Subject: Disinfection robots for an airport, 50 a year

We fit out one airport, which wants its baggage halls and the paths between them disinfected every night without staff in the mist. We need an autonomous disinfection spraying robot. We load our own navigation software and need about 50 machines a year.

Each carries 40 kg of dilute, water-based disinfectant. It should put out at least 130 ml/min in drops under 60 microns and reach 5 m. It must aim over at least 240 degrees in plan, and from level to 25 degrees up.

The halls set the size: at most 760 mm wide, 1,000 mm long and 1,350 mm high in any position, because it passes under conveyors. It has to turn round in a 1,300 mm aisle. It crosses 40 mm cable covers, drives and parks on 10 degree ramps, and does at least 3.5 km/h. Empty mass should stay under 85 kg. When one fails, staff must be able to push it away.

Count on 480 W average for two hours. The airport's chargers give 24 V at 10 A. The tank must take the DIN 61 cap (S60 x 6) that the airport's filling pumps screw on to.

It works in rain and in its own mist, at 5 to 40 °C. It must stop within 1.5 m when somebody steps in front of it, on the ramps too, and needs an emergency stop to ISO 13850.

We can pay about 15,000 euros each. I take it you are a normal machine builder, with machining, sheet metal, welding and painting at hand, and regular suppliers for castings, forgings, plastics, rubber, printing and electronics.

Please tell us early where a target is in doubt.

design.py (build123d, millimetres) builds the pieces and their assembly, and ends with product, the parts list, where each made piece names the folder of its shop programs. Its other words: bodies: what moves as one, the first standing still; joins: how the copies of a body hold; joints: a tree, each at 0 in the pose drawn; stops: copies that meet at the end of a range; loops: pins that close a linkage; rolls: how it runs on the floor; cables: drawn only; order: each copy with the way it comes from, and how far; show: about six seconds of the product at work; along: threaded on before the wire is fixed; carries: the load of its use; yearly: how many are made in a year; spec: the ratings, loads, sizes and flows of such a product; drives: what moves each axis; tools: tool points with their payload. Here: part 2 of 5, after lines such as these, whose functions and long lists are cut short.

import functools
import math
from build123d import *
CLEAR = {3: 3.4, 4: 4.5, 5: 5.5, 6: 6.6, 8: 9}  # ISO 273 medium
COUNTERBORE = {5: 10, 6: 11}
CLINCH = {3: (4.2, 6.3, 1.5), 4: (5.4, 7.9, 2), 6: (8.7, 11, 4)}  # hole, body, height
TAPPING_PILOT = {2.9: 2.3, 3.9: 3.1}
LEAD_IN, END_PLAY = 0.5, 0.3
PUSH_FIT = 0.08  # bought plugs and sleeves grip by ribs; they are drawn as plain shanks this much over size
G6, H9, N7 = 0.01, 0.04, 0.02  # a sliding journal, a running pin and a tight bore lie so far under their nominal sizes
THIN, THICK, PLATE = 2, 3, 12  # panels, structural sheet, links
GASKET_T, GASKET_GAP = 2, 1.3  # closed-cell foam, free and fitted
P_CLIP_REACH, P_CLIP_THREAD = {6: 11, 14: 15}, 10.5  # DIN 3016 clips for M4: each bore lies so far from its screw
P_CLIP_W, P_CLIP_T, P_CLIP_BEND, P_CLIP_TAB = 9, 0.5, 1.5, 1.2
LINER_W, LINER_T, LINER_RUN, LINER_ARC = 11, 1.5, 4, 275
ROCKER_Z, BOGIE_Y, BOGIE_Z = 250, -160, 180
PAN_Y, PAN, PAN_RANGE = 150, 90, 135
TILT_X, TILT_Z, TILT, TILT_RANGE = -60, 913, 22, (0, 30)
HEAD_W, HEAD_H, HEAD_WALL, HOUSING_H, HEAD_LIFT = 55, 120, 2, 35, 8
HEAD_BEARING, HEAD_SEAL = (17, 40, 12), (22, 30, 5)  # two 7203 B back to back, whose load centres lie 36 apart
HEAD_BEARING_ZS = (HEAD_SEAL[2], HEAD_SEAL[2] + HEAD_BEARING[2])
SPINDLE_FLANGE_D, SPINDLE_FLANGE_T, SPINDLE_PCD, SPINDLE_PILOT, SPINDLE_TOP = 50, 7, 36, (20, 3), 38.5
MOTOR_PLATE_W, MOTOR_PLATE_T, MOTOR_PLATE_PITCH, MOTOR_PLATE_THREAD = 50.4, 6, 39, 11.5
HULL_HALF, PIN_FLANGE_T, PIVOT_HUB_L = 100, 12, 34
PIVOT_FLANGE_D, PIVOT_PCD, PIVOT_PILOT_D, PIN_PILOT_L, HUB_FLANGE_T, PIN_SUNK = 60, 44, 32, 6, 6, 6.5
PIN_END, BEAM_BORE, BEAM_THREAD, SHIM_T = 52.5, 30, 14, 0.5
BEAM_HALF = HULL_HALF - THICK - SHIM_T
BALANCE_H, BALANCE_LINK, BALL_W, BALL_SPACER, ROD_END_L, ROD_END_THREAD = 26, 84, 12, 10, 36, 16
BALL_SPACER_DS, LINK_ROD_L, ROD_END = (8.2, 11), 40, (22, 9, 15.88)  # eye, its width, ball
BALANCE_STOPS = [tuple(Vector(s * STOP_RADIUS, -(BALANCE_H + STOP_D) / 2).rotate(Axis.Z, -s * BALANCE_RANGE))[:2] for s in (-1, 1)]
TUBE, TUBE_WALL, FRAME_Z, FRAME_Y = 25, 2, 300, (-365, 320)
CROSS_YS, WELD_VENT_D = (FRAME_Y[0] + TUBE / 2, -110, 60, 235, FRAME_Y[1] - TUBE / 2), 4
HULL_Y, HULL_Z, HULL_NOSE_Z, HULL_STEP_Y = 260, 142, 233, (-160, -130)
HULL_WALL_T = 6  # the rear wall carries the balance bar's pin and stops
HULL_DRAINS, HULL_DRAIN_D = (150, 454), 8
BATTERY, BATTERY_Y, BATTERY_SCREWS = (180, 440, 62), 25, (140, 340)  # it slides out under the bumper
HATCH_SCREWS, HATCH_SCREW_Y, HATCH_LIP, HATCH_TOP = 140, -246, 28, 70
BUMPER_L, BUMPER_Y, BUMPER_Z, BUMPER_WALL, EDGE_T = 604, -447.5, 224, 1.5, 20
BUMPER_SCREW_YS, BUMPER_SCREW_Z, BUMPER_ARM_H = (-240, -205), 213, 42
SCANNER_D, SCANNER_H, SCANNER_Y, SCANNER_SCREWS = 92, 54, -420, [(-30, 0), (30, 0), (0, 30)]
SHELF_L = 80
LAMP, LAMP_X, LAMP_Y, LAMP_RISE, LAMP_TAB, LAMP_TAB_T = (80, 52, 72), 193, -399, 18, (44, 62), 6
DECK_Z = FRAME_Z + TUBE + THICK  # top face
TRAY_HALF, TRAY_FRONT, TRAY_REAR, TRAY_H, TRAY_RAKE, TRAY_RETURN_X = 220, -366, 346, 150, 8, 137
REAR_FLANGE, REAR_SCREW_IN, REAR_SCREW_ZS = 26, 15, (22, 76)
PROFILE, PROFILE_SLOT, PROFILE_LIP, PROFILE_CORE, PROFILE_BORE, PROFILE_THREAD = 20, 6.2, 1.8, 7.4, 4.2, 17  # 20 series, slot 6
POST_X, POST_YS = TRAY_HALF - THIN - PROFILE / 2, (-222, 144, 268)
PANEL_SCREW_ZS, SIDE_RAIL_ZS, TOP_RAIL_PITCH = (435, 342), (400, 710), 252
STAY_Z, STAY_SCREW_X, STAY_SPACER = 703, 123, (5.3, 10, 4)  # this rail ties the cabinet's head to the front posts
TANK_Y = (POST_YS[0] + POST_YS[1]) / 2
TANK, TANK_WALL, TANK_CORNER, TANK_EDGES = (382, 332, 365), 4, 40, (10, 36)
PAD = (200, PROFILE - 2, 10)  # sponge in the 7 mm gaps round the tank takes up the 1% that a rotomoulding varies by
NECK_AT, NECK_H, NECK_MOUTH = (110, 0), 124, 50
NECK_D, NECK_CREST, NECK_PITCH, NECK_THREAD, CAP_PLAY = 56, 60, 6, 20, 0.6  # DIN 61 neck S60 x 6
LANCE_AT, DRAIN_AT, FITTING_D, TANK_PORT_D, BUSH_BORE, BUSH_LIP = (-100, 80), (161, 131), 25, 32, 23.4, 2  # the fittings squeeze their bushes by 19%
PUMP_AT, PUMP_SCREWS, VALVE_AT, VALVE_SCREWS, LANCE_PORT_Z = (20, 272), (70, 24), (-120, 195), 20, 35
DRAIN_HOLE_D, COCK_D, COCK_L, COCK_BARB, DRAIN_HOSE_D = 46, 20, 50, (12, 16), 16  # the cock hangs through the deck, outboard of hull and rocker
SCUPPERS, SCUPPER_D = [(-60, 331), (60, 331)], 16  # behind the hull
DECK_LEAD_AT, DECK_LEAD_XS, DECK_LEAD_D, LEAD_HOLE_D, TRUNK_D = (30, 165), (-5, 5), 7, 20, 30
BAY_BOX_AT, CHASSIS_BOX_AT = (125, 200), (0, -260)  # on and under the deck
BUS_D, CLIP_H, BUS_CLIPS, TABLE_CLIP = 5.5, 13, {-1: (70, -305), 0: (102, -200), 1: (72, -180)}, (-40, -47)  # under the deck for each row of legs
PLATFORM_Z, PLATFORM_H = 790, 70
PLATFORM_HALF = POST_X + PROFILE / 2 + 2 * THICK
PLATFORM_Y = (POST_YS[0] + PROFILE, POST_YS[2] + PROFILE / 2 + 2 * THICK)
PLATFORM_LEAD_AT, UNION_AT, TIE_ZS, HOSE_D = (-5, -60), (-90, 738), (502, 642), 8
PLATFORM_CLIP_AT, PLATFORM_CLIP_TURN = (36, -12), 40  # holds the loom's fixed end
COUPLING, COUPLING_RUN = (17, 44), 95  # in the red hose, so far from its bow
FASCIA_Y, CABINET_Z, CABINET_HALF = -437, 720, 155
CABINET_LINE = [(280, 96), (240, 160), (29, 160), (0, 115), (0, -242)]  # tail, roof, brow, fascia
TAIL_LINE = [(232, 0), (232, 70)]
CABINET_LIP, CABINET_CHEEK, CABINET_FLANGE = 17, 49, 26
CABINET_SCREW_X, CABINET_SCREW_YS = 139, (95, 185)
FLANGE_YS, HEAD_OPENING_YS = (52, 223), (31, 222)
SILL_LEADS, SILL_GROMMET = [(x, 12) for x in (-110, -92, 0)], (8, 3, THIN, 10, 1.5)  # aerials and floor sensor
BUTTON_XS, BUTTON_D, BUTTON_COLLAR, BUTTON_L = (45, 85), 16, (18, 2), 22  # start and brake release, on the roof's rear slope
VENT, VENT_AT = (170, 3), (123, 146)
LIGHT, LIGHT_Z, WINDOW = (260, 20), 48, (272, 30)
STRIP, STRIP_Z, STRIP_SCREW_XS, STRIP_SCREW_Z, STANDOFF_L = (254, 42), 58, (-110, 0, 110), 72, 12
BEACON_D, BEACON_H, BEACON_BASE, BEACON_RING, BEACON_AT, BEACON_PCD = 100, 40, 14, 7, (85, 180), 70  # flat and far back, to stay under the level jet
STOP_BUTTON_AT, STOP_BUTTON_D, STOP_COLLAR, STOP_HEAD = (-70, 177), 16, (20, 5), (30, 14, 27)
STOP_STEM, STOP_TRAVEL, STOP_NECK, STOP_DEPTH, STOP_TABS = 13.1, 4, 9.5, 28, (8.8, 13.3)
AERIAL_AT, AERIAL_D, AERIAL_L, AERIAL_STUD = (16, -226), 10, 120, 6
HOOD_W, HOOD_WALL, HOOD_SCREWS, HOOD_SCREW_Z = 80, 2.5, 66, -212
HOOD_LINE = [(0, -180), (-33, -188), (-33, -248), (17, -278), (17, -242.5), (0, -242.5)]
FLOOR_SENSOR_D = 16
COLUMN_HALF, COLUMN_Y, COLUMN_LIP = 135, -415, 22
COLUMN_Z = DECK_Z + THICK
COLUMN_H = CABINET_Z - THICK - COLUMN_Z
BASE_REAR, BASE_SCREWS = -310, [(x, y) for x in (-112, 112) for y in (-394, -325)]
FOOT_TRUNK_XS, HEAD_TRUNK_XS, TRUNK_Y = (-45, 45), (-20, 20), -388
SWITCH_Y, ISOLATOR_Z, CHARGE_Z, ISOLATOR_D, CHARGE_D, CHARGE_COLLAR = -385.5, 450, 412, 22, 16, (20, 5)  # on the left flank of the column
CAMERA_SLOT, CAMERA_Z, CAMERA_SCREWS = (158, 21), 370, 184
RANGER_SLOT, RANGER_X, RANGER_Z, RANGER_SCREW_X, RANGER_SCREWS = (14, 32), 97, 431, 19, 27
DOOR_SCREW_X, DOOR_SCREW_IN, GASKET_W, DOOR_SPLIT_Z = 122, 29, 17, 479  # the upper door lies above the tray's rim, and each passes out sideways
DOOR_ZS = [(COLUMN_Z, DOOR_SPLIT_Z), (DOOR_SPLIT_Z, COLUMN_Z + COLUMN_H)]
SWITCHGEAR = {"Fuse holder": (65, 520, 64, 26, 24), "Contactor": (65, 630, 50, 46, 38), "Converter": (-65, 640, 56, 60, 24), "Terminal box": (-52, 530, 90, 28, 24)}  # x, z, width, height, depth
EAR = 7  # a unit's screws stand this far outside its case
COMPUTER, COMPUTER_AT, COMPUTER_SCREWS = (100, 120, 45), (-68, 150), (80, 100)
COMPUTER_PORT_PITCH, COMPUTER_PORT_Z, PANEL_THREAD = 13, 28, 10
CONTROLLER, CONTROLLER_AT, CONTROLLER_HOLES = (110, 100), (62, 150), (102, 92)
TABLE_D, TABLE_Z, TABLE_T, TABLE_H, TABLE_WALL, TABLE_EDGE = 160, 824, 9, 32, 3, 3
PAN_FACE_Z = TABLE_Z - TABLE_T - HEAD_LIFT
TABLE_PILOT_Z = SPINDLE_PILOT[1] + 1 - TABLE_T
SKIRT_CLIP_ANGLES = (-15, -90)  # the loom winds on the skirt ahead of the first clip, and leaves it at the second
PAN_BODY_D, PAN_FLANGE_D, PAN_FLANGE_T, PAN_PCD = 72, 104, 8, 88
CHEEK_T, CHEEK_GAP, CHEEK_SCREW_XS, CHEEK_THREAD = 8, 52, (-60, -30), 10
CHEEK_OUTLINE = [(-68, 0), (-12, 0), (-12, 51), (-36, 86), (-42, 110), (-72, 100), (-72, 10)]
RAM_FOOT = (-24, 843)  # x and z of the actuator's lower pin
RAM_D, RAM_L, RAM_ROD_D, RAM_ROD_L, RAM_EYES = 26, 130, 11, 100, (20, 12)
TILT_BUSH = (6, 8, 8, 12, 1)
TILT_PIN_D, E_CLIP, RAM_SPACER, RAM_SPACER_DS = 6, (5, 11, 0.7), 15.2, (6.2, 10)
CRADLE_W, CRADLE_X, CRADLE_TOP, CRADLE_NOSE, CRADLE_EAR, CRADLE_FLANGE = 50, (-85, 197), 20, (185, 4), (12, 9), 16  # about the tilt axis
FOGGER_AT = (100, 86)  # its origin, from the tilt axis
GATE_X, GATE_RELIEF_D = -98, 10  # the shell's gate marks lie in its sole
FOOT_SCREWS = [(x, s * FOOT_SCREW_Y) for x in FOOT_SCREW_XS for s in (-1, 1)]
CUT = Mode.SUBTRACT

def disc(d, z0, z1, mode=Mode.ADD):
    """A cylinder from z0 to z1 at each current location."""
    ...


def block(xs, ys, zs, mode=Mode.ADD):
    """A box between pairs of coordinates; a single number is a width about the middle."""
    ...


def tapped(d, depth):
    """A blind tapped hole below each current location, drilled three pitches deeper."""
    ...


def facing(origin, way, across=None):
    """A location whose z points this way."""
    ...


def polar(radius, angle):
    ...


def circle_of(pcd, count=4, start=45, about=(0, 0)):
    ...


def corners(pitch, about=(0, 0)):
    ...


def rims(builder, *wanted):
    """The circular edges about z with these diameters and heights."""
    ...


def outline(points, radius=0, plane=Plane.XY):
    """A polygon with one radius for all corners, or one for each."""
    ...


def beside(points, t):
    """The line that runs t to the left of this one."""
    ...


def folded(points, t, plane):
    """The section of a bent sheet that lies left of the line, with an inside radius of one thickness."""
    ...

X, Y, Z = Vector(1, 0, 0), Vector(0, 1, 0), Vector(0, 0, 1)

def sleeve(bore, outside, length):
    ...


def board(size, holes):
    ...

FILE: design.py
def make_cross_beam():
    """Ties the two rocker pins together through the hull; shims fill what the bent hull leaves."""
    with BuildPart() as beam:
        disc(PIVOT_FLANGE_D, -BEAM_HALF, BEAM_HALF)
        Hole(BEAM_BORE / 2)
        for end in (-1, 1):
            disc(PIVOT_PILOT_D, end * BEAM_HALF, end * (BEAM_HALF - PIN_PILOT_L), CUT)
            chamfer(rims(beam, (PIVOT_PILOT_D, end * BEAM_HALF)), LEAD_IN)
            with Locations([facing((*p, end * BEAM_HALF), Z * end) for p in circle_of(PIVOT_PCD)]):
                tapped(6, BEAM_THREAD)
    return beam.part


def make_ball_spacer():
    return sleeve(*BALL_SPACER_DS, BALL_SPACER)


def make_rod_end():
    head, width, ball = ROD_END
    with BuildPart() as eye:
        Cylinder(head / 2, width, rotation=(90, 0, 0))
        fillet(eye.edges().filter_by(GeomType.CIRCLE), 0.15 * width)
        disc(12.5, -ROD_END_L, -(ball + head) / 4)
        hexagon(14, -ROD_END_L, 5 - ROD_END_L)
        disc(8, -ROD_END_L, ROD_END_THREAD - ROD_END_L, CUT)
        with Locations([facing((0, s * width / 2, 0), Y) for s in (-1, 1)]):
            Cylinder(0.35 * ball + 0.15 * head, 0.1 * width, mode=CUT)  # the race lies below the eye's faces
        Sphere(ball / 2 + 0.03, mode=CUT)
    return eye.part


def make_rod_end_ball():
    with BuildPart() as ball:
        Sphere(ROD_END[2] / 2)
        Box(ROD_END[2], BALL_W, ROD_END[2], mode=Mode.INTERSECT)
        Cylinder(8 / 2, BALL_W, rotation=(90, 0, 0), mode=CUT)
    return ball.part


# ---------------------------------------------------------------- frame, hull and bumper


def tube_section(plane, wall):
    with BuildSketch(plane) as section:
        RectangleRounded(TUBE, TUBE, wall)
        Rectangle(TUBE - 2 * wall, TUBE - 2 * wall, mode=CUT)
    return section.sketch


def make_frame_rail():
    with BuildPart() as rail:
        extrude(tube_section(Plane.ZX.offset(FRAME_Y[0]), TUBE_WALL), FRAME_Y[1] - FRAME_Y[0])
        with Locations([(0, y) for y in POST_YS]):
            disc(CLEAR[5], 0, TUBE, CUT)
            disc(COUNTERBORE[5], -TUBE, 0, CUT)  # the screw's head and the key pass the lower wall
    return rail.part


def make_cross_tube():
    with BuildPart() as tube:
        extrude(tube_section(Plane.YZ, TUBE_WALL), POST_X - TUBE / 2, both=True)
        disc(WELD_VENT_D, -TUBE, 0, CUT)
    return tube.part


def make_hull():
    """About the rocker axis."""
    top, bottom, nose = FRAME_Z - ROCKER_Z, HULL_Z - ROCKER_Z, HULL_NOSE_Z - ROCKER_Z
    with BuildPart() as hull:
        extrude(folded([(-HULL_HALF, top), (-HULL_HALF, bottom), (HULL_HALF, bottom), (HULL_HALF, top)], THICK, Plane.XZ), HULL_Y, both=True)
        extrude(outline([(-HULL_Y, nose), (HULL_STEP_Y[0], nose), (HULL_STEP_Y[1], top), (-HULL_Y, top)], [0, 10, 0, 0], Plane.YZ), HULL_HALF, both=True, mode=CUT)
        with BuildSketch(Plane.YZ):
            Circle(PIVOT_PILOT_D / 2 + 0.15)
            with Locations(circle_of(PIVOT_PCD)):
                Circle(CLEAR[6] / 2)
            with Locations([(y, BUMPER_SCREW_Z - ROCKER_Z) for y in BUMPER_SCREW_YS]):
                Circle(CLINCH[6][0] / 2)
        extrude(amount=HULL_HALF, both=True, mode=CUT)
        with Locations(corners(BATTERY_SCREWS, (0, BATTERY_Y))):
            Hole(CLEAR[6] / 2)
        with Locations([(s * HATCH_SCREWS / 2, HATCH_SCREW_Y) for s in (-1, 1)]):
            Hole(4 / 2)  # the studs' heads lie flush, so that the battery slides over them
        with Locations(corners(HULL_DRAINS, (0, BATTERY_Y))):
            Hole(HULL_DRAIN_D / 2)
    return hull.part


def make_hull_wall():
    top, bottom = FRAME_Z - ROCKER_Z, HULL_Z - ROCKER_Z
    with BuildPart() as wall:
        extrude(outline([(-HULL_HALF, top), (-HULL_HALF, bottom), (HULL_HALF, bottom), (HULL_HALF, top)], [0, 2 * THICK, 2 * THICK, 0]), HULL_WALL_T)
        Hole(PIVOT_PILOT_D / 2 + 0.15)
        with Locations(circle_of(PIVOT_PCD)):
            Hole(CLEAR[6] / 2)
        with Locations(BALANCE_STOPS):
            Hole(CLEAR[8] / 2)
    return wall.part


def make_beam_shim():
    """Two fit a hull of nominal width; one more or less takes up its tolerance"""
    with BuildPart() as ring:
        disc(PIVOT_FLANGE_D, 0, SHIM_T)
        Hole(PIVOT_PILOT_D / 2 + 0.15)
        with Locations(circle_of(PIVOT_PCD)):
            Hole(CLEAR[6] / 2)
    return ring.part


def make_hatch():
    """About the hull's lower front edge."""
    front, top = -2 * THIN, HULL_NOSE_Z - HULL_Z + THIN
    with BuildPart() as hatch:
        extrude(folded([(HATCH_TOP, top), (front, top), (front, -THIN), (HATCH_LIP, -THIN)], THIN, Plane.YZ), HULL_HALF - 0.5, both=True)
        with BuildSketch():  # open slots: the hatch slides off its slackened nuts
            with Locations([(s * HATCH_SCREWS / 2, HATCH_LIP) for s in (-1, 1)]):
                SlotCenterToCenter(2 * (HATCH_LIP - HATCH_SCREW_Y - HULL_Y), CLEAR[4], rotation=90)
        extrude(amount=-THIN, mode=CUT)
    return hatch.part


def make_battery():
    with BuildPart() as pack:
        block(BATTERY[0], BATTERY[1], (0, BATTERY[2]))
        fillet(pack.edges().filter_by(Axis.Y), 5)
        block((45, 75), (-BATTERY[1] / 2 - 8, 0), (28, 48))  # keyed power socket
        block((-65, -45), (-BATTERY[1] / 2 - 8, 0), (28, 42))  # keyed charging socket
        with BuildSketch(Plane.XY.offset(BATTERY[2] - 12)):  # handle
            with Locations((0, -BATTERY[1] / 2)):
                RectangleRounded(96, 72, 14)
                RectangleRounded(80, 56, 6, mode=CUT)
        extrude(amount=10)
        with GridLocations(*BATTERY_SCREWS, 2, 2):
            disc(6, 0, 11, CUT)
    return pack.part


def make_bumper():
    with BuildPart() as bar:
        extrude(tube_section(Plane.YZ, BUMPER_WALL), BUMPER_L / 2, both=True)
    return bar.part


def make_bumper_arm():
    """About the bumper's axis."""
    half, end = TUBE / 2, BUMPER_SCREW_YS[1] - BUMPER_Y + 12
    with BuildPart() as arm:
        extrude(outline([(half, half), (half, -half), (end - 70, half - BUMPER_ARM_H), (end, half - BUMPER_ARM_H), (end, half)], [0, 0, 20, 5, 5]), THICK)
        with Locations([(y - BUMPER_Y, BUMPER_SCREW_Z - BUMPER_Z) for y in BUMPER_SCREW_YS]):
            Hole(CLEAR[6] / 2)
    return arm.part


def make_scanner_shelf():
    with BuildPart() as shelf:
        with BuildSketch():
            RectangleRounded(2 * HULL_HALF + 6 * THICK, SHELF_L, 5)
            with Locations(SCANNER_SCREWS):
                Circle(CLEAR[4] / 2, mode=CUT)
        extrude(amount=THICK)
    return shelf.part


def make_safety_edge():
    with BuildPart() as edge:
        extrude(outline([(0, -TUBE / 2), (0, TUBE / 2), (-EDGE_T, TUBE / 2), (-EDGE_T, -TUBE / 2)], [0, 0, 6, 6], Plane.YZ), BUMPER_L / 2, both=True)
    return edge.part


def make_scanner():
    with BuildPart() as case:
        disc(SCANNER_D, 0, 25)
        disc(SCANNER_D - 14, 25, 36)
        disc(SCANNER_D - 6, 36, SCANNER_H)
        fillet(rims(case, (SCANNER_D - 6, SCANNER_H)), 12)
        block(14, (0, SCANNER_D / 2 + 6), (6, 18))  # socket
        with Locations(SCANNER_SCREWS):
            disc(4, 0, 9, CUT)
    return case.part


def make_lamp_tab():
    with BuildPart() as tab:
        with BuildSketch():
            with Locations((0, LAMP_TAB[1] / 2 - 18)):
                RectangleRounded(*LAMP_TAB, 8)
            Circle(CLEAR[6] / 2, mode=CUT)
        extrude(amount=LAMP_TAB_T)
    return tab.part


def make_lamp():
    """A finned LED pod in its yoke; it shines toward -y."""
    w, d, h = LAMP
    with BuildPart() as lamp:
        with BuildSketch(Plane.XZ):
            with Locations((0, LAMP_RISE + h / 2)):
                RectangleRounded(w, h, 10)
        extrude(amount=d / 2, both=True)
        with GridLocations(9, 0, 7, 1):
            block(4, (d / 2 - 12, d), (LAMP_RISE, LAMP_RISE + h), CUT)
        with Locations((0, -d / 2, LAMP_RISE + h / 2)):
            Box(w - 18, 8, h - 18, mode=CUT)
        with Locations([facing((x, -d / 2, z), -Y) for x, z in corners((w - 13, h - 13), (0, LAMP_RISE + h / 2))]):  # the bezel's screws
            disc(5, 0, 1)
            disc(2, 0, 1, CUT)
        extrude(outline([(-14, 0), (14, 0), (30, LAMP_RISE + 1), (-30, LAMP_RISE + 1)], 0, Plane.XZ), 11, both=True)
        disc(6, 0, 11, CUT)
    return lamp.part


def make_lamp_lens():
    w, d, h = LAMP
    with BuildPart() as lens:
        with Locations(facing((0, 4 - d / 2, LAMP_RISE + h / 2), -Y, X)):
            block(w - 18, h - 18, (0, 2))
            with GridLocations(19, 17, 3, 3):
                disc(14, 2, 3.5)
    return lens.part


# ---------------------------------------------------------------- tray, posts, tank and platform

POSTS = [(s * POST_X, y) for y in POST_YS for s in (-1, 1)]
VALVE_HOLES = [(VALVE_AT[0] + s * VALVE_SCREWS / 2, VALVE_AT[1]) for s in (-1, 1)]
JUNCTION_EARS = [(s * (SWITCHGEAR["Terminal box"][2] / 2 + EAR), 0) for s in (-1, 1)]
JUNCTION_HOLES = [(x + ear, y) for x, y in (BAY_BOX_AT, CHASSIS_BOX_AT) for ear, _ in JUNCTION_EARS]
REAR_PLANE = Pos(0, TRAY_REAR, 0) * Rot(-TRAY_RAKE, 0, 0)  # from the tray's lower edge


def make_deck():
    side, front = TRAY_HALF - THIN - 0.5, TRAY_FRONT + THIN + 0.5
    half = [(COLUMN_HALF + 1, COLUMN_Y), (COLUMN_HALF + 1, front), (side, front), (side, TRAY_REAR - THIN - 1)]
    with BuildPart() as deck:
        extrude(outline(half + [(-x, y) for x, y in half[::-1]], [3, 1, 3, 3, 3, 3, 1, 3]), THICK)
        for places, d in ((POSTS, CLEAR[5]), (BASE_SCREWS, CLEAR[6]), (VALVE_HOLES + corners(PUMP_SCREWS, PUMP_AT), CLEAR[4]), (JUNCTION_HOLES, CLINCH[4][0]),
                          ([DECK_LEAD_AT], TRUNK_D), (SCUPPERS, SCUPPER_D), ([(DRAIN_AT[0], DRAIN_AT[1] + TANK_Y)], DRAIN_HOLE_D), ([(x, TRUNK_Y) for x in FOOT_TRUNK_XS], TRUNK_D + 9)):
            with Locations(places):
                Hole(d / 2)
    return deck.part


def make_tray_side_left():
    rake = TRAY_H * math.tan(math.radians(TRAY_RAKE))
    with BuildPart() as panel:
        extrude(folded([(TRAY_RETURN_X, TRAY_FRONT), (TRAY_HALF, TRAY_FRONT), (TRAY_HALF, TRAY_REAR + rake)], THIN, Plane.XY), TRAY_H)
        with BuildSketch(Plane.YZ):
            Polygon((TRAY_REAR, 0), (TRAY_REAR + rake, 0), (TRAY_REAR + rake, TRAY_H), align=None)
            with Locations([(y, z - DECK_Z + THICK) for y, z in [*((y, PANEL_SCREW_ZS[0]) for y in POST_YS), (POST_YS[0], PANEL_SCREW_ZS[1])]]):
                Circle(CLEAR[5] / 2)
            with Locations([tuple((REAR_PLANE * Pos(0, -REAR_SCREW_IN, z)).position)[1:] for z in REAR_SCREW_ZS]):
                Circle(CLEAR[4] / 2)
        extrude(amount=TRAY_HALF, mode=CUT)
    return panel.part


def make_tray_side_right():
    with BuildPart() as panel:
        add(make_tray_side_left())
        mirror(about=Plane.YZ, mode=Mode.REPLACE)
    return panel.part


def make_tray_rear():
    half, foot = TRAY_HALF - THIN, THICK + 1
    with BuildPart() as panel:
        extrude(folded([(half, -REAR_FLANGE), (half, 0), (-half, 0), (-half, -REAR_FLANGE)], THIN, Plane.XY.offset(foot)), TRAY_H - foot - 2)
        with Locations([facing((0, -REAR_SCREW_IN, z), X) for z in REAR_SCREW_ZS]):
            Hole(CLINCH[4][0] / 2)
    return panel.part


def profile_section():
    """20 x 20 T-slot extrusion."""
    face, lip, floor = PROFILE / 2, PROFILE / 2 - PROFILE_LIP, PROFILE_CORE / 2
    half = [(floor, 2.6), (floor + 3, 5.6), (lip, 5.6), (lip, PROFILE_SLOT / 2), (face + 1, PROFILE_SLOT / 2)]
    with BuildSketch() as section:
        RectangleRounded(PROFILE, PROFILE, 1.5)
        with PolarLocations(0, 4):
            Polygon(*[(x, -y) for x, y in half], *half[::-1], align=None, mode=CUT)
        Circle(PROFILE_BORE / 2, mode=CUT)
    return section.sketch


def profile_bar(length, holes, both_ends=True):
    """Tapped M5 at its foot or at both ends, with cross holes (height, direction)."""
    with BuildPart() as bar:
        extrude(profile_section(), length)
        disc(5, 0, PROFILE_THREAD, CUT)
        if both_ends:
            disc(5, length - PROFILE_THREAD, length, CUT)
        for z, way in holes:
            with Locations(facing((0, 0, z), way)):
                Hole(CLEAR[5] / 2)
    return bar.part


POST_BAR = (PLATFORM_Z - THICK - DECK_Z, [(PANEL_SCREW_ZS[0] - DECK_Z, X), *((z - DECK_Z, Y) for z in SIDE_RAIL_ZS)])
FRONT_POST_BAR = (SIDE_RAIL_ZS[1] + PROFILE / 2 - DECK_Z, [*POST_BAR[1], (STAY_Z - DECK_Z, X)], False)
SIDE_RAIL_L = POST_YS[1] - POST_YS[0] - PROFILE
SIDE_BAR = (SIDE_RAIL_L, [((SIDE_RAIL_L + s * TOP_RAIL_PITCH) / 2, X) for s in (-1, 1)])
CROSS_BAR = (2 * POST_X - PROFILE, [])


def make_post():
    return profile_bar(*POST_BAR)


def make_front_post():
    return profile_bar(*FRONT_POST_BAR)


def make_post_cap():
    with BuildPart() as cap:
        with BuildSketch():
            RectangleRounded(PROFILE, PROFILE, 1.5)
        extrude(amount=THICK)
        disc(PROFILE_BORE + PUSH_FIT, -6, 0)
    return cap.part


def make_side_rail():
    return profile_bar(*SIDE_BAR)


def make_cross_rail():
    return profile_bar(*CROSS_BAR)


def make_slot_nut():
    with BuildPart() as nut:
        block(10, 5.8, (-PROFILE_LIP, -0.6))
        extrude(outline([(-5, -PROFILE_LIP), (5, -PROFILE_LIP), (5, -3.4), (3.2, -5.2), (-3.2, -5.2), (-5, -3.4)], 0, Plane.YZ), 5, both=True)
        Hole(5 / 2)
    return nut.part


def neck_thread(play, first, turns):
    """Turns of the neck's ridge, counted down from its mouth at z = 0, each as a solid."""
    root, crest = NECK_D / 2 - 0.5, NECK_CREST / 2 + play
    with BuildPart() as turn:
        sweep(outline([(root, -1.7 - play), (crest, -0.7 - play), (crest, 0.7 + play), (root, 1.7 + play)], 0, Plane.XZ), Edge.make_helix(NECK_PITCH, NECK_PITCH, root), is_frenet=True)
    return [turn.part.moved(Pos(0, 0, -(k + 0.5) * NECK_PITCH) * Rot(0, 0, 90)) for k in range(first, first + turns)]


def tank_form(inset):
    """The shut body, so far inside the mould's face."""
    w, d, h = TANK
    with BuildPart() as form:
        with BuildSketch(Plane.XY.offset(inset)):
            RectangleRounded(w - 2 * inset, d - 2 * inset, TANK_CORNER - inset)
        extrude(amount=h - 2 * inset)
        fillet(form.edges().group_by(Axis.Z)[0], TANK_EDGES[0] - inset)
        fillet(form.edges().group_by(Axis.Z)[-1], TANK_EDGES[1] - inset)
        with Locations(NECK_AT):
            disc(NECK_D - 2 * inset, h - inset, h + NECK_H - inset)
        fillet(form.edges().filter_by(GeomType.CIRCLE).filter_by(lambda e: e.is_closed).sort_by(Axis.Z)[0], 6 + inset)
        if not inset:
            with Locations((*NECK_AT, h + NECK_H)):
                add(neck_thread(0, 1, 2))
    return form.part


def make_tank():
    with BuildPart() as tank:
        add(tank_form(0))
        add(tank_form(TANK_WALL), mode=CUT)
        with Locations((*NECK_AT, TANK[2] + NECK_H)):
            Hole(NECK_MOUTH / 2, NECK_THREAD)
            with Locations((0, 0, -NECK_THREAD)):  # the drill's point
                Cone(0, NECK_MOUTH / 2, 0.3 * NECK_MOUTH, align=(Align.CENTER, Align.CENTER, Align.MAX), mode=CUT)
        with Locations((*LANCE_AT, TANK[2])):
            Hole(TANK_PORT_D / 2, 2 * TANK_WALL)
        with Locations(facing((*DRAIN_AT, 0), -Z)):
            Hole(TANK_PORT_D / 2, 2 * TANK_WALL)
    return tank.part


def make_tank_cap():
    with BuildPart() as cap:
        disc(NECK_CREST + 8, -NECK_THREAD, 5)
        fillet(rims(cap, (NECK_CREST + 8, 5)), 2)
        with PolarLocations(NECK_CREST / 2 + 4, 12):
            disc(4, -NECK_THREAD, 2)
        disc(NECK_D + 2 * CAP_PLAY, -NECK_THREAD, 0, CUT)
        for turn in neck_thread(CAP_PLAY, 1, 4):
            add(turn, mode=CUT)
        Hole(1)  # vent
    return cap.part


def tank_spigot():
    """Passes a bush in the tank's wall; its barb catches behind it."""
    back = -TANK_WALL - BUSH_LIP
    disc(FITTING_D, back, BUSH_LIP)
    with Locations((0, 0, back)):
        Cone(FITTING_D / 2 - 1, FITTING_D / 2 + 0.5, 6, align=(Align.CENTER, Align.CENTER, Align.MAX))


def make_suction_lance():
    """Head, spigot, dip tube, float and strainer."""
    foot = TANK_WALL + 3 - TANK[2]
    with BuildPart() as lance:
        disc(FITTING_D + 11, BUSH_LIP, LANCE_PORT_Z + 10)
        tank_spigot()
        disc(12, foot, -12)
        disc(FITTING_D - 2, foot + 40, foot + 62)
        disc(FITTING_D - 3, foot, foot + 25)
        disc(6, foot, LANCE_PORT_Z + 3, CUT)
        with Locations(facing((0, 0, LANCE_PORT_Z), Y)):
            disc(5, 0, FITTING_D, CUT)
    return lance.part


def make_drain_cock():
    (barb, tail), floor = COCK_BARB, -TANK_WALL - BUSH_LIP
    with BuildPart() as cock:
        tank_spigot()
        disc(FITTING_D + 8, BUSH_LIP, 5)
        disc(COCK_D, 5, COCK_L)
        disc(barb, COCK_L, COCK_L + tail)
        block((0, COCK_D), 24, (COCK_L - 14, COCK_L - 8))
        disc(barb, floor - 6, COCK_L - 18, CUT)
        disc(barb - 3, COCK_L - 4, COCK_L + tail, CUT)
        block(FITTING_D + 2, 5, (floor - 6, floor), CUT)  # lets the tank empty down to the bush's lip
    return cock.part


def make_tank_pad():
    with BuildPart() as pad:
        block(PAD[0], PAD[1], (0, PAD[2]))
    return pad.part


def make_pump():
    """Motor toward +x, diaphragm head toward -x."""
    with BuildPart() as pump:
        block(PUMP_SCREWS[0] + 16, PUMP_SCREWS[1] + 24, (0, 12))
        with Locations(facing((0, 0, 36), X)):
            disc(52, -25, 65)
        block((-65, -25), 58, (8, 66))
        with Locations([facing((-65, s * 15, 36), -X) for s in (-1, 1)]):
            disc(14, 0, 14)
        with GridLocations(*PUMP_SCREWS, 2, 2):
            disc(4, 0, 9, CUT)
    return pump.part


def make_valve():
    with BuildPart() as valve:
        block(34, 30, (0, 26))
        with Locations(facing((0, 0, 16), X)):
            disc(14, -28, 28)
        disc(28, 26, 60)
        block((0, 24), 16, (38, 54))  # plug
        with GridLocations(VALVE_SCREWS, 0, 2, 1):
            disc(4, 0, 8.5, CUT)
    return valve.part


def make_hose_union():
    """A push-in metering valve with a fixing hole; the liquid runs toward +x."""
    with BuildPart() as union:
        block(28, (-14, 6), (0, 14))
        fillet(union.edges().filter_by(Axis.Z), 4)
        Hole(CLEAR[3] / 2)
        disc(7, 4, 14, CUT)
    return union.part


def make_hose_coupling():
    d, length = COUPLING
    with BuildPart() as coupling:
        disc(d, 4 - length / 2, length / 2 - 4)
        fillet(coupling.edges().filter_by(GeomType.CIRCLE), 2)
        disc(d - 4, -length / 2, length / 2)  # release collars
        Hole(HOSE_D / 2)
    return coupling.part


def clip_bore(d):
    """The middle of a P-clip's bore, from the foot of its screw."""
    return Pos(0, P_CLIP_REACH[d], d / 2 + LINER_T + P_CLIP_T)


def p_clip(d):
    """The cable runs along x. The screw draws the band's two legs together, which closes the liner on the cable."""
    middle, end = clip_bore(d).position, -P_CLIP_W / 2
    radius, bend, upper = middle.Z - P_CLIP_T / 2, P_CLIP_BEND + P_CLIP_T / 2, P_CLIP_TAB - P_CLIP_T / 2
    fall = math.degrees(math.asin((middle.Z - upper - bend) / (radius + bend)))
    knee = middle.Y - polar(radius + bend, fall)[0]
    with BuildPart() as band:
        with BuildLine(Plane.YZ) as path:
            Line((end, P_CLIP_T / 2), (middle.Y, P_CLIP_T / 2))
            CenterArc((middle.Y, middle.Z), radius, -90, 270 + fall)
            CenterArc((knee, upper + bend), bend, fall, -90 - fall)
            Line((knee, upper), (end, upper))
        with BuildSketch(Plane((0, end, P_CLIP_T / 2), x_dir=X, z_dir=Y)):
            Rectangle(P_CLIP_W, P_CLIP_T)
        sweep(path=path.line)
        Hole(CLEAR[4] / 2)
        fillet(band.edges().filter_by(Axis.Z).group_by(Axis.Y)[0], 0.4 * P_CLIP_W)
    return band.part


def p_clip_liner(d):
    with BuildPart() as liner:
        with BuildSketch(Plane.XZ.offset(-P_CLIP_REACH[d])) as channel:
            Rectangle(LINER_W, P_CLIP_T + LINER_T, align=(Align.CENTER, Align.MIN))
            Rectangle(P_CLIP_W, P_CLIP_T, align=(Align.CENTER, Align.MIN), mode=CUT)
        extrude(amount=LINER_RUN)
        revolve(channel.sketch, axis=Axis(clip_bore(d).position, X), revolution_arc=LINER_ARC)
    return liner.part


def make_cable_tie():
    """Round a post and the hose in front of it."""
    half = PROFILE / 2
    loop = [(half, half), (-half, half), (-half, -half - HOSE_D), (half, -half - HOSE_D)]
    with BuildPart() as tie:
        extrude(outline([(x + math.copysign(1.2, x), y + math.copysign(1.2, y)) for x, y in loop], 2.7), 2.4, both=True)
        extrude(outline(loop, 1.5), 2.4, both=True, mode=CUT)
        block((-half, -half + 7), (half + 1, half + 6), 7)
        block((-half + 3, -half + 4.2), (half + 6, half + 24), 4.8)  # tail
    return tie.part


def make_cable_clip():
    """The cable runs along x."""
    with BuildPart() as clip:
        block(19, 19, (0, 1.5))
        block(6, BUS_D + 3, (0, CLIP_H + BUS_D / 2 + 1.5))
        fillet(clip.edges().filter_by(Axis.X).group_by(Axis.Z)[-1], 4)
        with Locations(facing((0, 0, CLIP_H), X)):
            Hole(BUS_D / 2)
    return clip.part

def make_platform():
    """In the robot's x and y, with its top face at z = 0."""
    (front, rear), bend = PLATFORM_Y, 2 * THICK
    with BuildPart() as pan:
        extrude(folded([(PLATFORM_HALF, -PLATFORM_H), (PLATFORM_HALF, 0), (-PLATFORM_HALF, 0), (-PLATFORM_HALF, -PLATFORM_H)], THICK, Plane.XZ.offset(bend - rear)), rear - front - 2 * bend)
        extrude(folded([(rear, -PLATFORM_H), (rear, 0), (front, 0), (front, -PLATFORM_H)], THICK, Plane.YZ), PLATFORM_HALF - bend, both=True)
        with GridLocations(2 * PLATFORM_HALF - THICK, 0, 2, 1):  # the walls close the corners
            block(THICK, PLATFORM_Y, (-PLATFORM_H, -bend - THICK))
        with Locations((0, front + THICK / 2), (0, rear - THICK / 2)):
            block(2 * (PLATFORM_HALF - THICK - 0.5), THICK, (-PLATFORM_H, -bend - THICK))
        for places, d in ((POSTS[2:] + circle_of(PAN_PCD, about=(0, PAN_Y)), CLEAR[5]), ([(0, PAN_Y)], PAN_BODY_D + 0.4), ([(NECK_AT[0], NECK_AT[1] + TANK_Y)], NECK_CREST + 4), ([PLATFORM_LEAD_AT], TRUNK_D), ([PLATFORM_CLIP_AT], CLINCH[4][0])):
            with Locations(places):
                Hole(d / 2)
        with Locations(facing((-PLATFORM_HALF, UNION_AT[0], UNION_AT[1] - PLATFORM_Z), X)):
            disc(CLINCH[3][0], 0, THICK, CUT)
    return pan.part


# ---------------------------------------------------------------- cabinet

SWITCHGEAR_SCREWS = [(x + s * (w / 2 + EAR), z) for x, z, w, _, _ in SWITCHGEAR.values() for s in (-1, 1)]
RANGER_HOLES = corners((2 * (RANGER_X + RANGER_SCREW_X), RANGER_SCREWS), (0, RANGER_Z))
SILL_ZS = [z for foot, head in DOOR_ZS for z in (foot + COLUMN_LIP / 2, head - COLUMN_LIP / 2)]
DOOR_SCREWS = [(s * DOOR_SCREW_X, z) for s in (-1, 1) for foot, head in DOOR_ZS for z in (foot + DOOR_SCREW_IN, head - DOOR_SCREW_IN)] + [(0, z) for z in SILL_ZS]
CABINET_SCREWS = [(s * CABINET_SCREW_X, y) for s in (-1, 1) for y in CABINET_SCREW_YS]
STAY_SCREWS = [(s * STAY_SCREW_X, POST_YS[0] - FASCIA_Y) for s in (-1, 1)]
ROOF = CABINET_LINE[1][1]
HEAD_FLOOR = (2 * (CABINET_HALF - THIN - 1), (COLUMN_Y - FASCIA_Y, TAIL_LINE[0][0]))
HOOD_CHIN, REAR_SLOPE = (facing((0, (y0 + y1) / 2, (z0 + z1) / 2), (0, z1 - z0, y0 - y1), X) for (y0, z0), (y1, z1) in (HOOD_LINE[2:4], CABINET_LINE[:2]))


def make_column():
    """About the foot of its front face. The web carries the sensors below and the switchgear above."""
    depth = TRAY_FRONT - COLUMN_Y
    half = [(COLUMN_HALF, 0), (COLUMN_HALF, depth), (COLUMN_HALF - COLUMN_LIP, depth)]
    with BuildPart() as column:
        extrude(folded([(-x, y) for x, y in half[::-1]] + half, THIN, Plane.XY), COLUMN_H)
        with BuildSketch(Plane.XZ.shift_origin((0, 0, -COLUMN_Z))):
            with Locations((0, CAMERA_Z)):
                SlotOverall(*CAMERA_SLOT)
                with GridLocations(CAMERA_SCREWS, 0, 2, 1):
                    Circle(CLINCH[3][0] / 2)
            with Locations((-RANGER_X, RANGER_Z), (RANGER_X, RANGER_Z)):
                RectangleRounded(*RANGER_SLOT, 4)
            with Locations(RANGER_HOLES):
                Circle(CLEAR[3] / 2)
            with Locations(SWITCHGEAR_SCREWS):
                Circle(CLINCH[4][0] / 2)
        extrude(amount=-THIN, mode=CUT)
        with Locations([facing((x, depth, z - COLUMN_Z), -Y) for x, z in DOOR_SCREWS]):
            disc(CLINCH[4][0], 0, THIN, CUT)
        for z, d in ((ISOLATOR_Z, ISOLATOR_D), (CHARGE_Z, CHARGE_D)):
            with Locations(facing((COLUMN_HALF, SWITCH_Y - COLUMN_Y, z - COLUMN_Z), -X)):
                disc(d + 0.2, 0, THIN, CUT)
    return column.part


def make_column_base():
    with BuildPart() as base:
        block(2 * COLUMN_HALF, (0, BASE_REAR - COLUMN_Y), (0, THICK))
        fillet(base.edges().filter_by(Axis.Z), 2 * THIN)
        with Locations([(x, y - COLUMN_Y) for x, y in BASE_SCREWS]):
            Hole(CLINCH[6][0] / 2)
        with Locations([(x, TRUNK_Y - COLUMN_Y) for x in FOOT_TRUNK_XS]):
            Hole(TRUNK_D / 2)
    return base.part


def make_electronics_plate():
    with BuildPart() as plate:
        block(*HEAD_FLOOR, (-THICK, 0))
        fillet(plate.edges().filter_by(Axis.Z), 3)
        for places, d in ((CABINET_SCREWS + corners(COMPUTER_SCREWS, COMPUTER_AT), CLEAR[4]), (STAY_SCREWS, CLEAR[5]), (corners(CONTROLLER_HOLES, CONTROLLER_AT), CLINCH[3][0]), ([(x, TRUNK_Y - FASCIA_Y) for x in HEAD_TRUNK_XS], TRUNK_D)):
            with Locations(places):
                Hole(d / 2)
    return plate.part


def door_leaf(foot, head):
    with BuildPart() as door:
        block(2 * (COLUMN_HALF - THIN), (1, head - foot - 1), (0, THIN))
        fillet(door.edges().filter_by(Axis.Z), 3)
        with Locations([(x, z - foot) for x, z in DOOR_SCREWS if foot < z < head]):
            Hole(CLEAR[4] / 2)
    return door.part


def make_lower_door():
    return door_leaf(*DOOR_ZS[0])


def make_door():
    return door_leaf(*DOOR_ZS[1])


def make_door_sill():
    """Closes a door's frame between the column's lips"""
    with BuildPart() as sill:
        block(2 * (COLUMN_HALF - COLUMN_LIP), COLUMN_LIP, (0, THIN))
        Hole(CLINCH[4][0] / 2)
    return sill.part


def make_door_gasket():
    with BuildPart() as gasket:
        with Locations((0, -COLUMN_Z)):
            block(2 * DOOR_SCREW_X + GASKET_W, (SILL_ZS[0] - GASKET_W / 2, SILL_ZS[-1] + GASKET_W / 2), (0, GASKET_T))
            for low, high in zip(SILL_ZS[::2], SILL_ZS[1::2]):
                block(2 * DOOR_SCREW_X - GASKET_W, (low + GASKET_W / 2, high - GASKET_W / 2), (0, GASKET_T), CUT)
            with Locations(DOOR_SCREWS):
                Hole(CLEAR[4] / 2)
    return gasket.part


def make_cabinet_sill():
    """Closes the head's floor behind the fascia, level with the sides' flanges"""
    with BuildPart() as sill:
        block(2 * (CABINET_HALF - THIN), (THIN, FLANGE_YS[0]), (0, THIN))
        block(2 * (CABINET_HALF - CABINET_FLANGE), (HEAD_OPENING_YS[0], FLANGE_YS[0]), (0, THIN), CUT)
        with Locations(SILL_LEADS):
            Hole(SILL_GROMMET[0] / 2)
    return sill.part


def make_cabinet_gasket():
    with BuildPart() as gasket:
        block(*HEAD_FLOOR, (0, GASKET_T))
        block(2 * (CABINET_HALF - CABINET_FLANGE), HEAD_OPENING_YS, (0, GASKET_T), CUT)
        with Locations(CABINET_SCREWS):
            Hole(CLEAR[4] / 2)
    return gasket.part


def make_vent_membrane():
    with BuildPart() as patch:
        block(VENT[0] + 10, VENT[1] + 9, (0, 0.3))
    return patch.part


def make_cabinet_front():
    with BuildPart() as front:
        extrude(folded([*CABINET_LINE, (CABINET_LIP, CABINET_LINE[-1][1])], THIN, Plane.YZ), CABINET_HALF - THIN, both=True)
        with BuildSketch(Plane.XZ):
            with Locations((0, LIGHT_Z)):
                SlotOverall(*LIGHT)
            with Locations([(x, STRIP_SCREW_Z) for x in STRIP_SCREW_XS]):
                Circle(CLINCH[3][0] / 2)
            with Locations((0, HOOD_SCREW_Z)):
                Circle(LEAD_HOLE_D / 2)
                with GridLocations(HOOD_SCREWS, 0, 2, 1):
                    Circle(CLEAR[4] / 2)
        extrude(amount=-THIN, mode=CUT)
        with BuildSketch(Plane.XY.offset(ROOF)):
            with Locations(BEACON_AT):
                Circle(LEAD_HOLE_D / 2)
                with PolarLocations(BEACON_PCD / 2, 3):
                    Circle(CLEAR[4] / 2)
            with Locations(STOP_BUTTON_AT):
                Circle(STOP_BUTTON_D / 2 + 0.1)  # IEC 60947-5-1 panel hole
        with BuildSketch(REAR_SLOPE):
            with Locations([(x, 0) for x in BUTTON_XS]):
                Circle(BUTTON_D / 2 + 0.1)
        extrude(amount=-THIN, mode=CUT)
    return front.part


def make_cabinet_tail():
    with BuildPart() as tail:
        extrude(folded([*TAIL_LINE, beside(CABINET_LINE, THIN)[0]], THIN, Plane.YZ), CABINET_HALF - THIN, both=True)
    return tail.part


def make_cabinet_side_left():
    foot, relief = CABINET_LINE[-1][1], 3 * THIN  # the reliefs are welded shut
    start, end = FLANGE_YS
    edge = [*TAIL_LINE, *CABINET_LINE, (CABINET_CHEEK, foot), (CABINET_CHEEK, relief), (end + 3, relief), (end + 3, 0)]
    with BuildPart() as side:
        extrude(outline(edge, [0, THIN, 0, *[2 * THIN] * 5, 1, 1, 0], Plane.YZ), -THIN)
        extrude(folded([(-CABINET_FLANGE, 0), (0, 0), (0, relief + 1)], THIN, Plane.XZ.offset(-end)), end - start)
        with Locations([(CABINET_SCREW_X - CABINET_HALF, y) for y in CABINET_SCREW_YS]):
            Hole(CLINCH[4][0] / 2)
        with BuildSketch(Plane.YZ):
            with Locations(VENT_AT):
                SlotOverall(*VENT)
            with Locations(AERIAL_AT):
                Circle(AERIAL_STUD / 2 + 0.2)
        extrude(amount=-THIN, mode=CUT)
    return side.part


def make_cabinet_side_right():
    with BuildPart() as side:
        add(make_cabinet_side_left())
        mirror(about=Plane.YZ, mode=Mode.REPLACE)
    return side.part


def make_sensor_hood():
    room = beside(HOOD_LINE[:4], HOOD_WALL)
    with BuildPart() as hood:
        extrude(outline(HOOD_LINE, [0, 0, 0, 1, 0, 0], Plane.YZ), HOOD_W / 2, both=True)
        extrude(outline([*room, (room[-1][0], room[0][1])], 0, Plane.YZ), HOOD_W / 2 - HOOD_WALL, both=True, mode=CUT)
        with Locations([facing((s * HOOD_SCREWS / 2, 0, HOOD_SCREW_Z), -Y) for s in (-1, 1)]):
            disc(11, 0, -HOOD_LINE[1][0] - 1)
            disc(TAPPING_PILOT[3.9], 0, 14, CUT)
        with Locations(HOOD_CHIN):
            Hole(FLOOR_SENSOR_D / 2 + 0.15, 2 * HOOD_WALL)
    return hood.part


def make_floor_sensor():
    with BuildPart() as sensor:
        disc(FLOOR_SENSOR_D + 4, 0, 1.5)
        disc(FLOOR_SENSOR_D, -14, 0)
    return sensor.part


def make_light_window():
    with BuildPart() as window:
        with BuildSketch():
            RectangleRounded(*WINDOW, 4)
        extrude(amount=THICK)
    return window.part


def make_light_board():
    return board(STRIP, [(x, STRIP_SCREW_Z - STRIP_Z) for x in STRIP_SCREW_XS])


def make_controller_board():
    return board(CONTROLLER, corners(CONTROLLER_HOLES))


def make_computer():
    w, d, h = COMPUTER
    with BuildPart() as case:
        block(w, d, (0, h))
        with GridLocations(9, 0, 10, 1):
            block(5, d, (h - 8, h), CUT)
        with GridLocations(COMPUTER_PORT_PITCH, 0, 7, 1):
            block(10, (-d / 2 - 3, 0), (COMPUTER_PORT_Z - 4, COMPUTER_PORT_Z + 4))  # keyed sockets
        with GridLocations(*COMPUTER_SCREWS, 2, 2):
            disc(4, 0, 9, CUT)
    return case.part


def switchgear(name):
    """A unit's case with its two fixing ears; its terminals and sockets are left undrawn"""
    _, _, w, h, d = SWITCHGEAR[name]
    with BuildPart() as unit:
        block(w, h, (0, d))
        fillet(unit.edges().filter_by(Axis.Z), 3)
        with GridLocations(10, 0, int(w / 10) - 1, 1):
            block(2, h, (d - 3, d), CUT)
        block(w + 4 * EAR - 2, 14, (0, THICK))
        with GridLocations(w + 2 * EAR, 0, 2, 1):
            Hole(CLEAR[4] / 2)
    return unit.part


def make_depth_camera():
    """Its glass lies on z = 0 and its case behind, toward +z."""
    with BuildPart() as camera:
        with BuildSketch():
            SlotOverall(CAMERA_SLOT[0] - 1, CAMERA_SLOT[1] - 1)
        extrude(amount=THIN + 0.5)
        block(CAMERA_SLOT[0] + 8, 28, (THIN + 0.5, STANDOFF_L + 2))
        block(CAMERA_SCREWS + 10, 12, (STANDOFF_L, STANDOFF_L + 2))
        with Locations((-60, 0), (0, 0), (60, 0)):
            disc(11, 0, 0.8, CUT)
        with GridLocations(CAMERA_SCREWS, 0, 2, 1):
            Hole(CLEAR[3] / 2)
    return camera.part


def make_range_sensor():
    with BuildPart() as sensor:
        with BuildSketch():
            RectangleRounded(RANGER_SLOT[0] - 1, RANGER_SLOT[1] - 1, 3.5)
        extrude(amount=THIN)
        block((-10, RANGER_SCREW_X + 5), RANGER_SCREWS + 10, (THIN, 16))
        with Locations([(RANGER_SCREW_X, s * RANGER_SCREWS / 2) for s in (-1, 1)]):
            disc(3, THIN, 10, CUT)
    return sensor.part


def make_beacon_base():
    with BuildPart() as base:
        disc(BEACON_D, 0, BEACON_BASE)
        chamfer(rims(base, (BEACON_D, BEACON_BASE)), 1)
        with PolarLocations(BEACON_PCD / 2, 3):
            disc(4, 0, 10, CUT)
    return base.part


def make_beacon_lens():
    with BuildPart() as lens:
        disc(BEACON_D - 3, BEACON_BASE, BEACON_H)
        fillet(rims(lens, (BEACON_D - 3, BEACON_H)), 5)
        disc(BEACON_D - 9, BEACON_BASE, BEACON_H - 4, CUT)
    return lens.part


def panel_unit(d, collar, behind):
    """A switch or socket for one round hole: collar (diameter, height) in front, threaded neck and body behind."""
    with BuildPart() as unit:
        disc(collar[0], 0, collar[1])
        disc(d, -PANEL_THREAD, 0)
        disc(d - 1.5, -behind, -PANEL_THREAD)
    return unit.part


def make_stop_button():
    collar, high = STOP_COLLAR
    with BuildPart() as body:
        disc(collar, 0, high)
        fillet(rims(body, (collar, high)), 1.2)
        disc(STOP_BUTTON_D, -STOP_NECK, 0)
        disc(STOP_STEM + 0.3, 0, high, CUT)
    return body.part


def make_stop_button_head():
    d, high, top = STOP_HEAD
    with BuildPart() as head:
        disc(d, top - high, top)
        fillet(rims(head, (d, top)), high / 2)
        fillet(rims(head, (d, top - high)), 1.5)
        disc(STOP_STEM, STOP_TRAVEL + 0.2, top - high)
    return head.part


def make_stop_button_nut():
    with BuildPart() as ring:
        disc(STOP_COLLAR[0], -THIN - 4, -THIN)
        with PolarLocations(STOP_COLLAR[0] / 2, 12):
            Hole(1)
        Hole(STOP_BUTTON_D / 2)
    return ring.part


def make_stop_button_contacts():
    with BuildPart() as contacts:
        block(STOP_COLLAR[0], STOP_COLLAR[0], (-STOP_NECK - 6, -STOP_NECK))
        fillet(contacts.edges().filter_by(Axis.Z), 2)
        with GridLocations(STOP_TABS[0], 0, 2, 1):
            block(STOP_TABS[0] - 0.3, 17.8, (-STOP_DEPTH, -STOP_NECK - 6))
        with GridLocations(*STOP_TABS, 2, 2):
            block(2.8, 0.5, (-STOP_DEPTH - 6, -STOP_DEPTH))
    return contacts.part


def make_push_button():
    """The plunger is drawn as one with its body"""
    with BuildPart() as button:
        add(panel_unit(BUTTON_D, BUTTON_COLLAR, BUTTON_L))
        disc(BUTTON_D - 4, 0, BUTTON_COLLAR[1] + 1.5)
    return button.part


def make_isolator():
    """The knob turns, but is drawn as one with its body"""
    with BuildPart() as switch:
        add(panel_unit(ISOLATOR_D, (30, 5), 34))
        block(30, 9, (5, 17))
    return switch.part


def make_socket_cap():
    d, high = CHARGE_COLLAR
    with BuildPart() as cap:
        disc(d + 3, 0.5, high + 2)
        block((-d, 0), 8, (high, high + 2))  # pull tab
        disc(d, 0, high, CUT)
    return cap.part


def make_aerial():
    """A whip on an elbow: the stud runs into -z, the whip along +x."""
    with BuildPart() as aerial:
        disc(AERIAL_STUD, -PANEL_THREAD, 0)
        disc(AERIAL_D, 0, 13)
        with Locations(facing((0, 0, 8), X)):
            disc(AERIAL_D - 4, 0, 14)
            disc(AERIAL_D, 14, AERIAL_L)
        fillet(aerial.edges().sort_by(Axis.X)[-1], 4)
    return aerial.part


# ---------------------------------------------------------------- aiming head

CHEEK_TILT, CHEEK_RAM = (TILT_X, TILT_Z - TABLE_Z), (RAM_FOOT[0], RAM_FOOT[1] - TABLE_Z)
CHEEK_SCREWS = [(x, s * (CHEEK_GAP + CHEEK_T) / 2) for s in (-1, 1) for x in CHEEK_SCREW_XS]
PAN_SEAT = PAN_FACE_Z - PLATFORM_Z
SKIRT_HOLES = [Rot(0, 0, angle) * facing((TABLE_D / 2, 0, -TABLE_T / 2), X, -Y) for angle in SKIRT_CLIP_ANGLES]


def make_pan_housing():
    """Takes the steering head's spindle, bearings and servo, upside down."""
    with BuildPart() as housing:
        disc(PAN_BODY_D, 0, HOUSING_H)
        disc(PAN_FLANGE_D, PAN_SEAT - PAN_FLANGE_T, PAN_SEAT)
        Hole(HEAD_SEAL[1] / 2)  # H8 for the seal
        disc(HEAD_BEARING[1], HEAD_BEARING_ZS[0], HOUSING_H, CUT)  # H7 for two 7203 B
        chamfer(rims(housing, (HEAD_BEARING[1], HOUSING_H), (HEAD_SEAL[1], 0), (PAN_BODY_D, HOUSING_H), (PAN_BODY_D, 0)), LEAD_IN)
        with Locations(circle_of(PAN_PCD)):
            Hole(5 / 2)  # M5
        with Locations([(*p, HOUSING_H) for p in corners([MOTOR_PLATE_PITCH] * 2)]):
            tapped(4, MOTOR_PLATE_THREAD)
    return housing.part


def make_turntable():
    with BuildPart() as table:
        disc(TABLE_D, -TABLE_H, 0)
        fillet(rims(table, (TABLE_D, 0)), TABLE_EDGE)
        disc(TABLE_D - 2 * TABLE_WALL, -TABLE_H, -TABLE_T, CUT)  # the skirt keeps spray off the seal
        disc(SPINDLE_PILOT[0], -TABLE_H, TABLE_PILOT_Z, CUT)  # blind, so that no liquid reaches the hollow spindle
        chamfer(rims(table, (SPINDLE_PILOT[0], -TABLE_T)), LEAD_IN)
        with Locations(circle_of(SPINDLE_PCD)):
            Hole(5 / 2)  # M5
        with Locations(CHEEK_SCREWS):
            Hole(CLEAR[4] / 2)
        with Locations(SKIRT_HOLES):
            tapped(4, P_CLIP_THREAD)
    return table.part


def make_cheek():
    with BuildPart() as cheek:
        extrude(outline(CHEEK_OUTLINE, [0, 0, 20, 20, 8, 8, 20]), CHEEK_T / 2, both=True)
        with Locations(CHEEK_TILT):
            Hole(TILT_BUSH[1] / 2)  # H7 for the bush
        with Locations(CHEEK_RAM):
            Hole(TILT_PIN_D / 2)
        with Locations([facing((x, 0, 0), -Y) for x in CHEEK_SCREW_XS]):
            tapped(4, CHEEK_THREAD)
    return cheek.part


def make_cradle():
    """A channel about the tilt axis, with a pair of ears for each pin."""
    half, edge, (ear, drop), (nose, level) = CRADLE_W / 2 - 0.4, CRADLE_TOP - CRADLE_FLANGE, CRADLE_EAR, CRADLE_NOSE
    side = [(CRADLE_X[0], CRADLE_TOP + 1), (CRADLE_X[0], edge), (-2 * ear, edge), (-ear, -drop), (ear, -drop), (2 * ear, edge),
            (nose - 2 * ear, edge), (nose - ear, level - drop), (CRADLE_X[1], level - drop), (CRADLE_X[1], CRADLE_TOP + 1)]
    with BuildPart() as cradle:
        extrude(folded([(half, -2 * drop), (half, CRADLE_TOP), (-half, CRADLE_TOP), (-half, -2 * drop)], THICK, Plane.YZ), CRADLE_X[1], both=True)
        extrude(outline(side, [0, 2, *[6] * 7, 0], Plane.XZ), CRADLE_W, both=True, mode=Mode.INTERSECT)
        with Locations([facing((x, 0, z), Y) for x, z in ((0, 0), CRADLE_NOSE)]):
            Hole(TILT_PIN_D / 2)
        with Locations([(x + FOGGER_AT[0], y) for x, y in FOOT_SCREWS]):
            Hole(CLEAR[4] / 2)
        with Locations((GATE_X + FOGGER_AT[0], 0)):
            Hole(GATE_RELIEF_D / 2)
    return cradle.part


def hinge_pin(grip):
    (groove, _, t), end = E_CLIP, grip / 2 + 3
    with BuildPart() as pin:
        disc(TILT_PIN_D - H9, -end, end)
        chamfer(rims(pin, (TILT_PIN_D, -end), (TILT_PIN_D, end)), LEAD_IN)
        with Locations([facing((0, 0, s * (grip / 2 + END_PLAY)), Z * s) for s in (-1, 1)]):
            disc(TILT_PIN_D, 0, t + 0.1, CUT)  # DIN 6799 groove
            disc(groove, 0, t + 0.1)
    return pin.part


def make_tilt_pin():
    return hinge_pin(CHEEK_GAP + 2 * CHEEK_T)


def make_nose_pin():
    return hinge_pin(CRADLE_W)


def make_actuator_spacer():
    return sleeve(*RAM_SPACER_DS, RAM_SPACER)


def make_actuator_case():
    with BuildPart() as case:
        Cylinder(8, RAM_EYES[0], rotation=(90, 0, 0))
        block(14, RAM_EYES[0], (0, 14))
        disc(RAM_D, 14, RAM_L)
        chamfer(rims(case, (RAM_D, RAM_L)), 3)
        disc(RAM_ROD_D + 0.1, 55, RAM_L, CUT)
        Cylinder(TILT_PIN_D / 2 + 0.02, RAM_D, rotation=(90, 0, 0), mode=CUT)
    return case.part


def make_actuator_rod():
    with BuildPart() as rod:
        Cylinder(9, RAM_EYES[1], rotation=(90, 0, 0))
        disc(RAM_ROD_D, -RAM_ROD_L, -5)
        Cylinder(TILT_PIN_D / 2 + 0.02, RAM_D, rotation=(90, 0, 0), mode=CUT)
    return rod.part
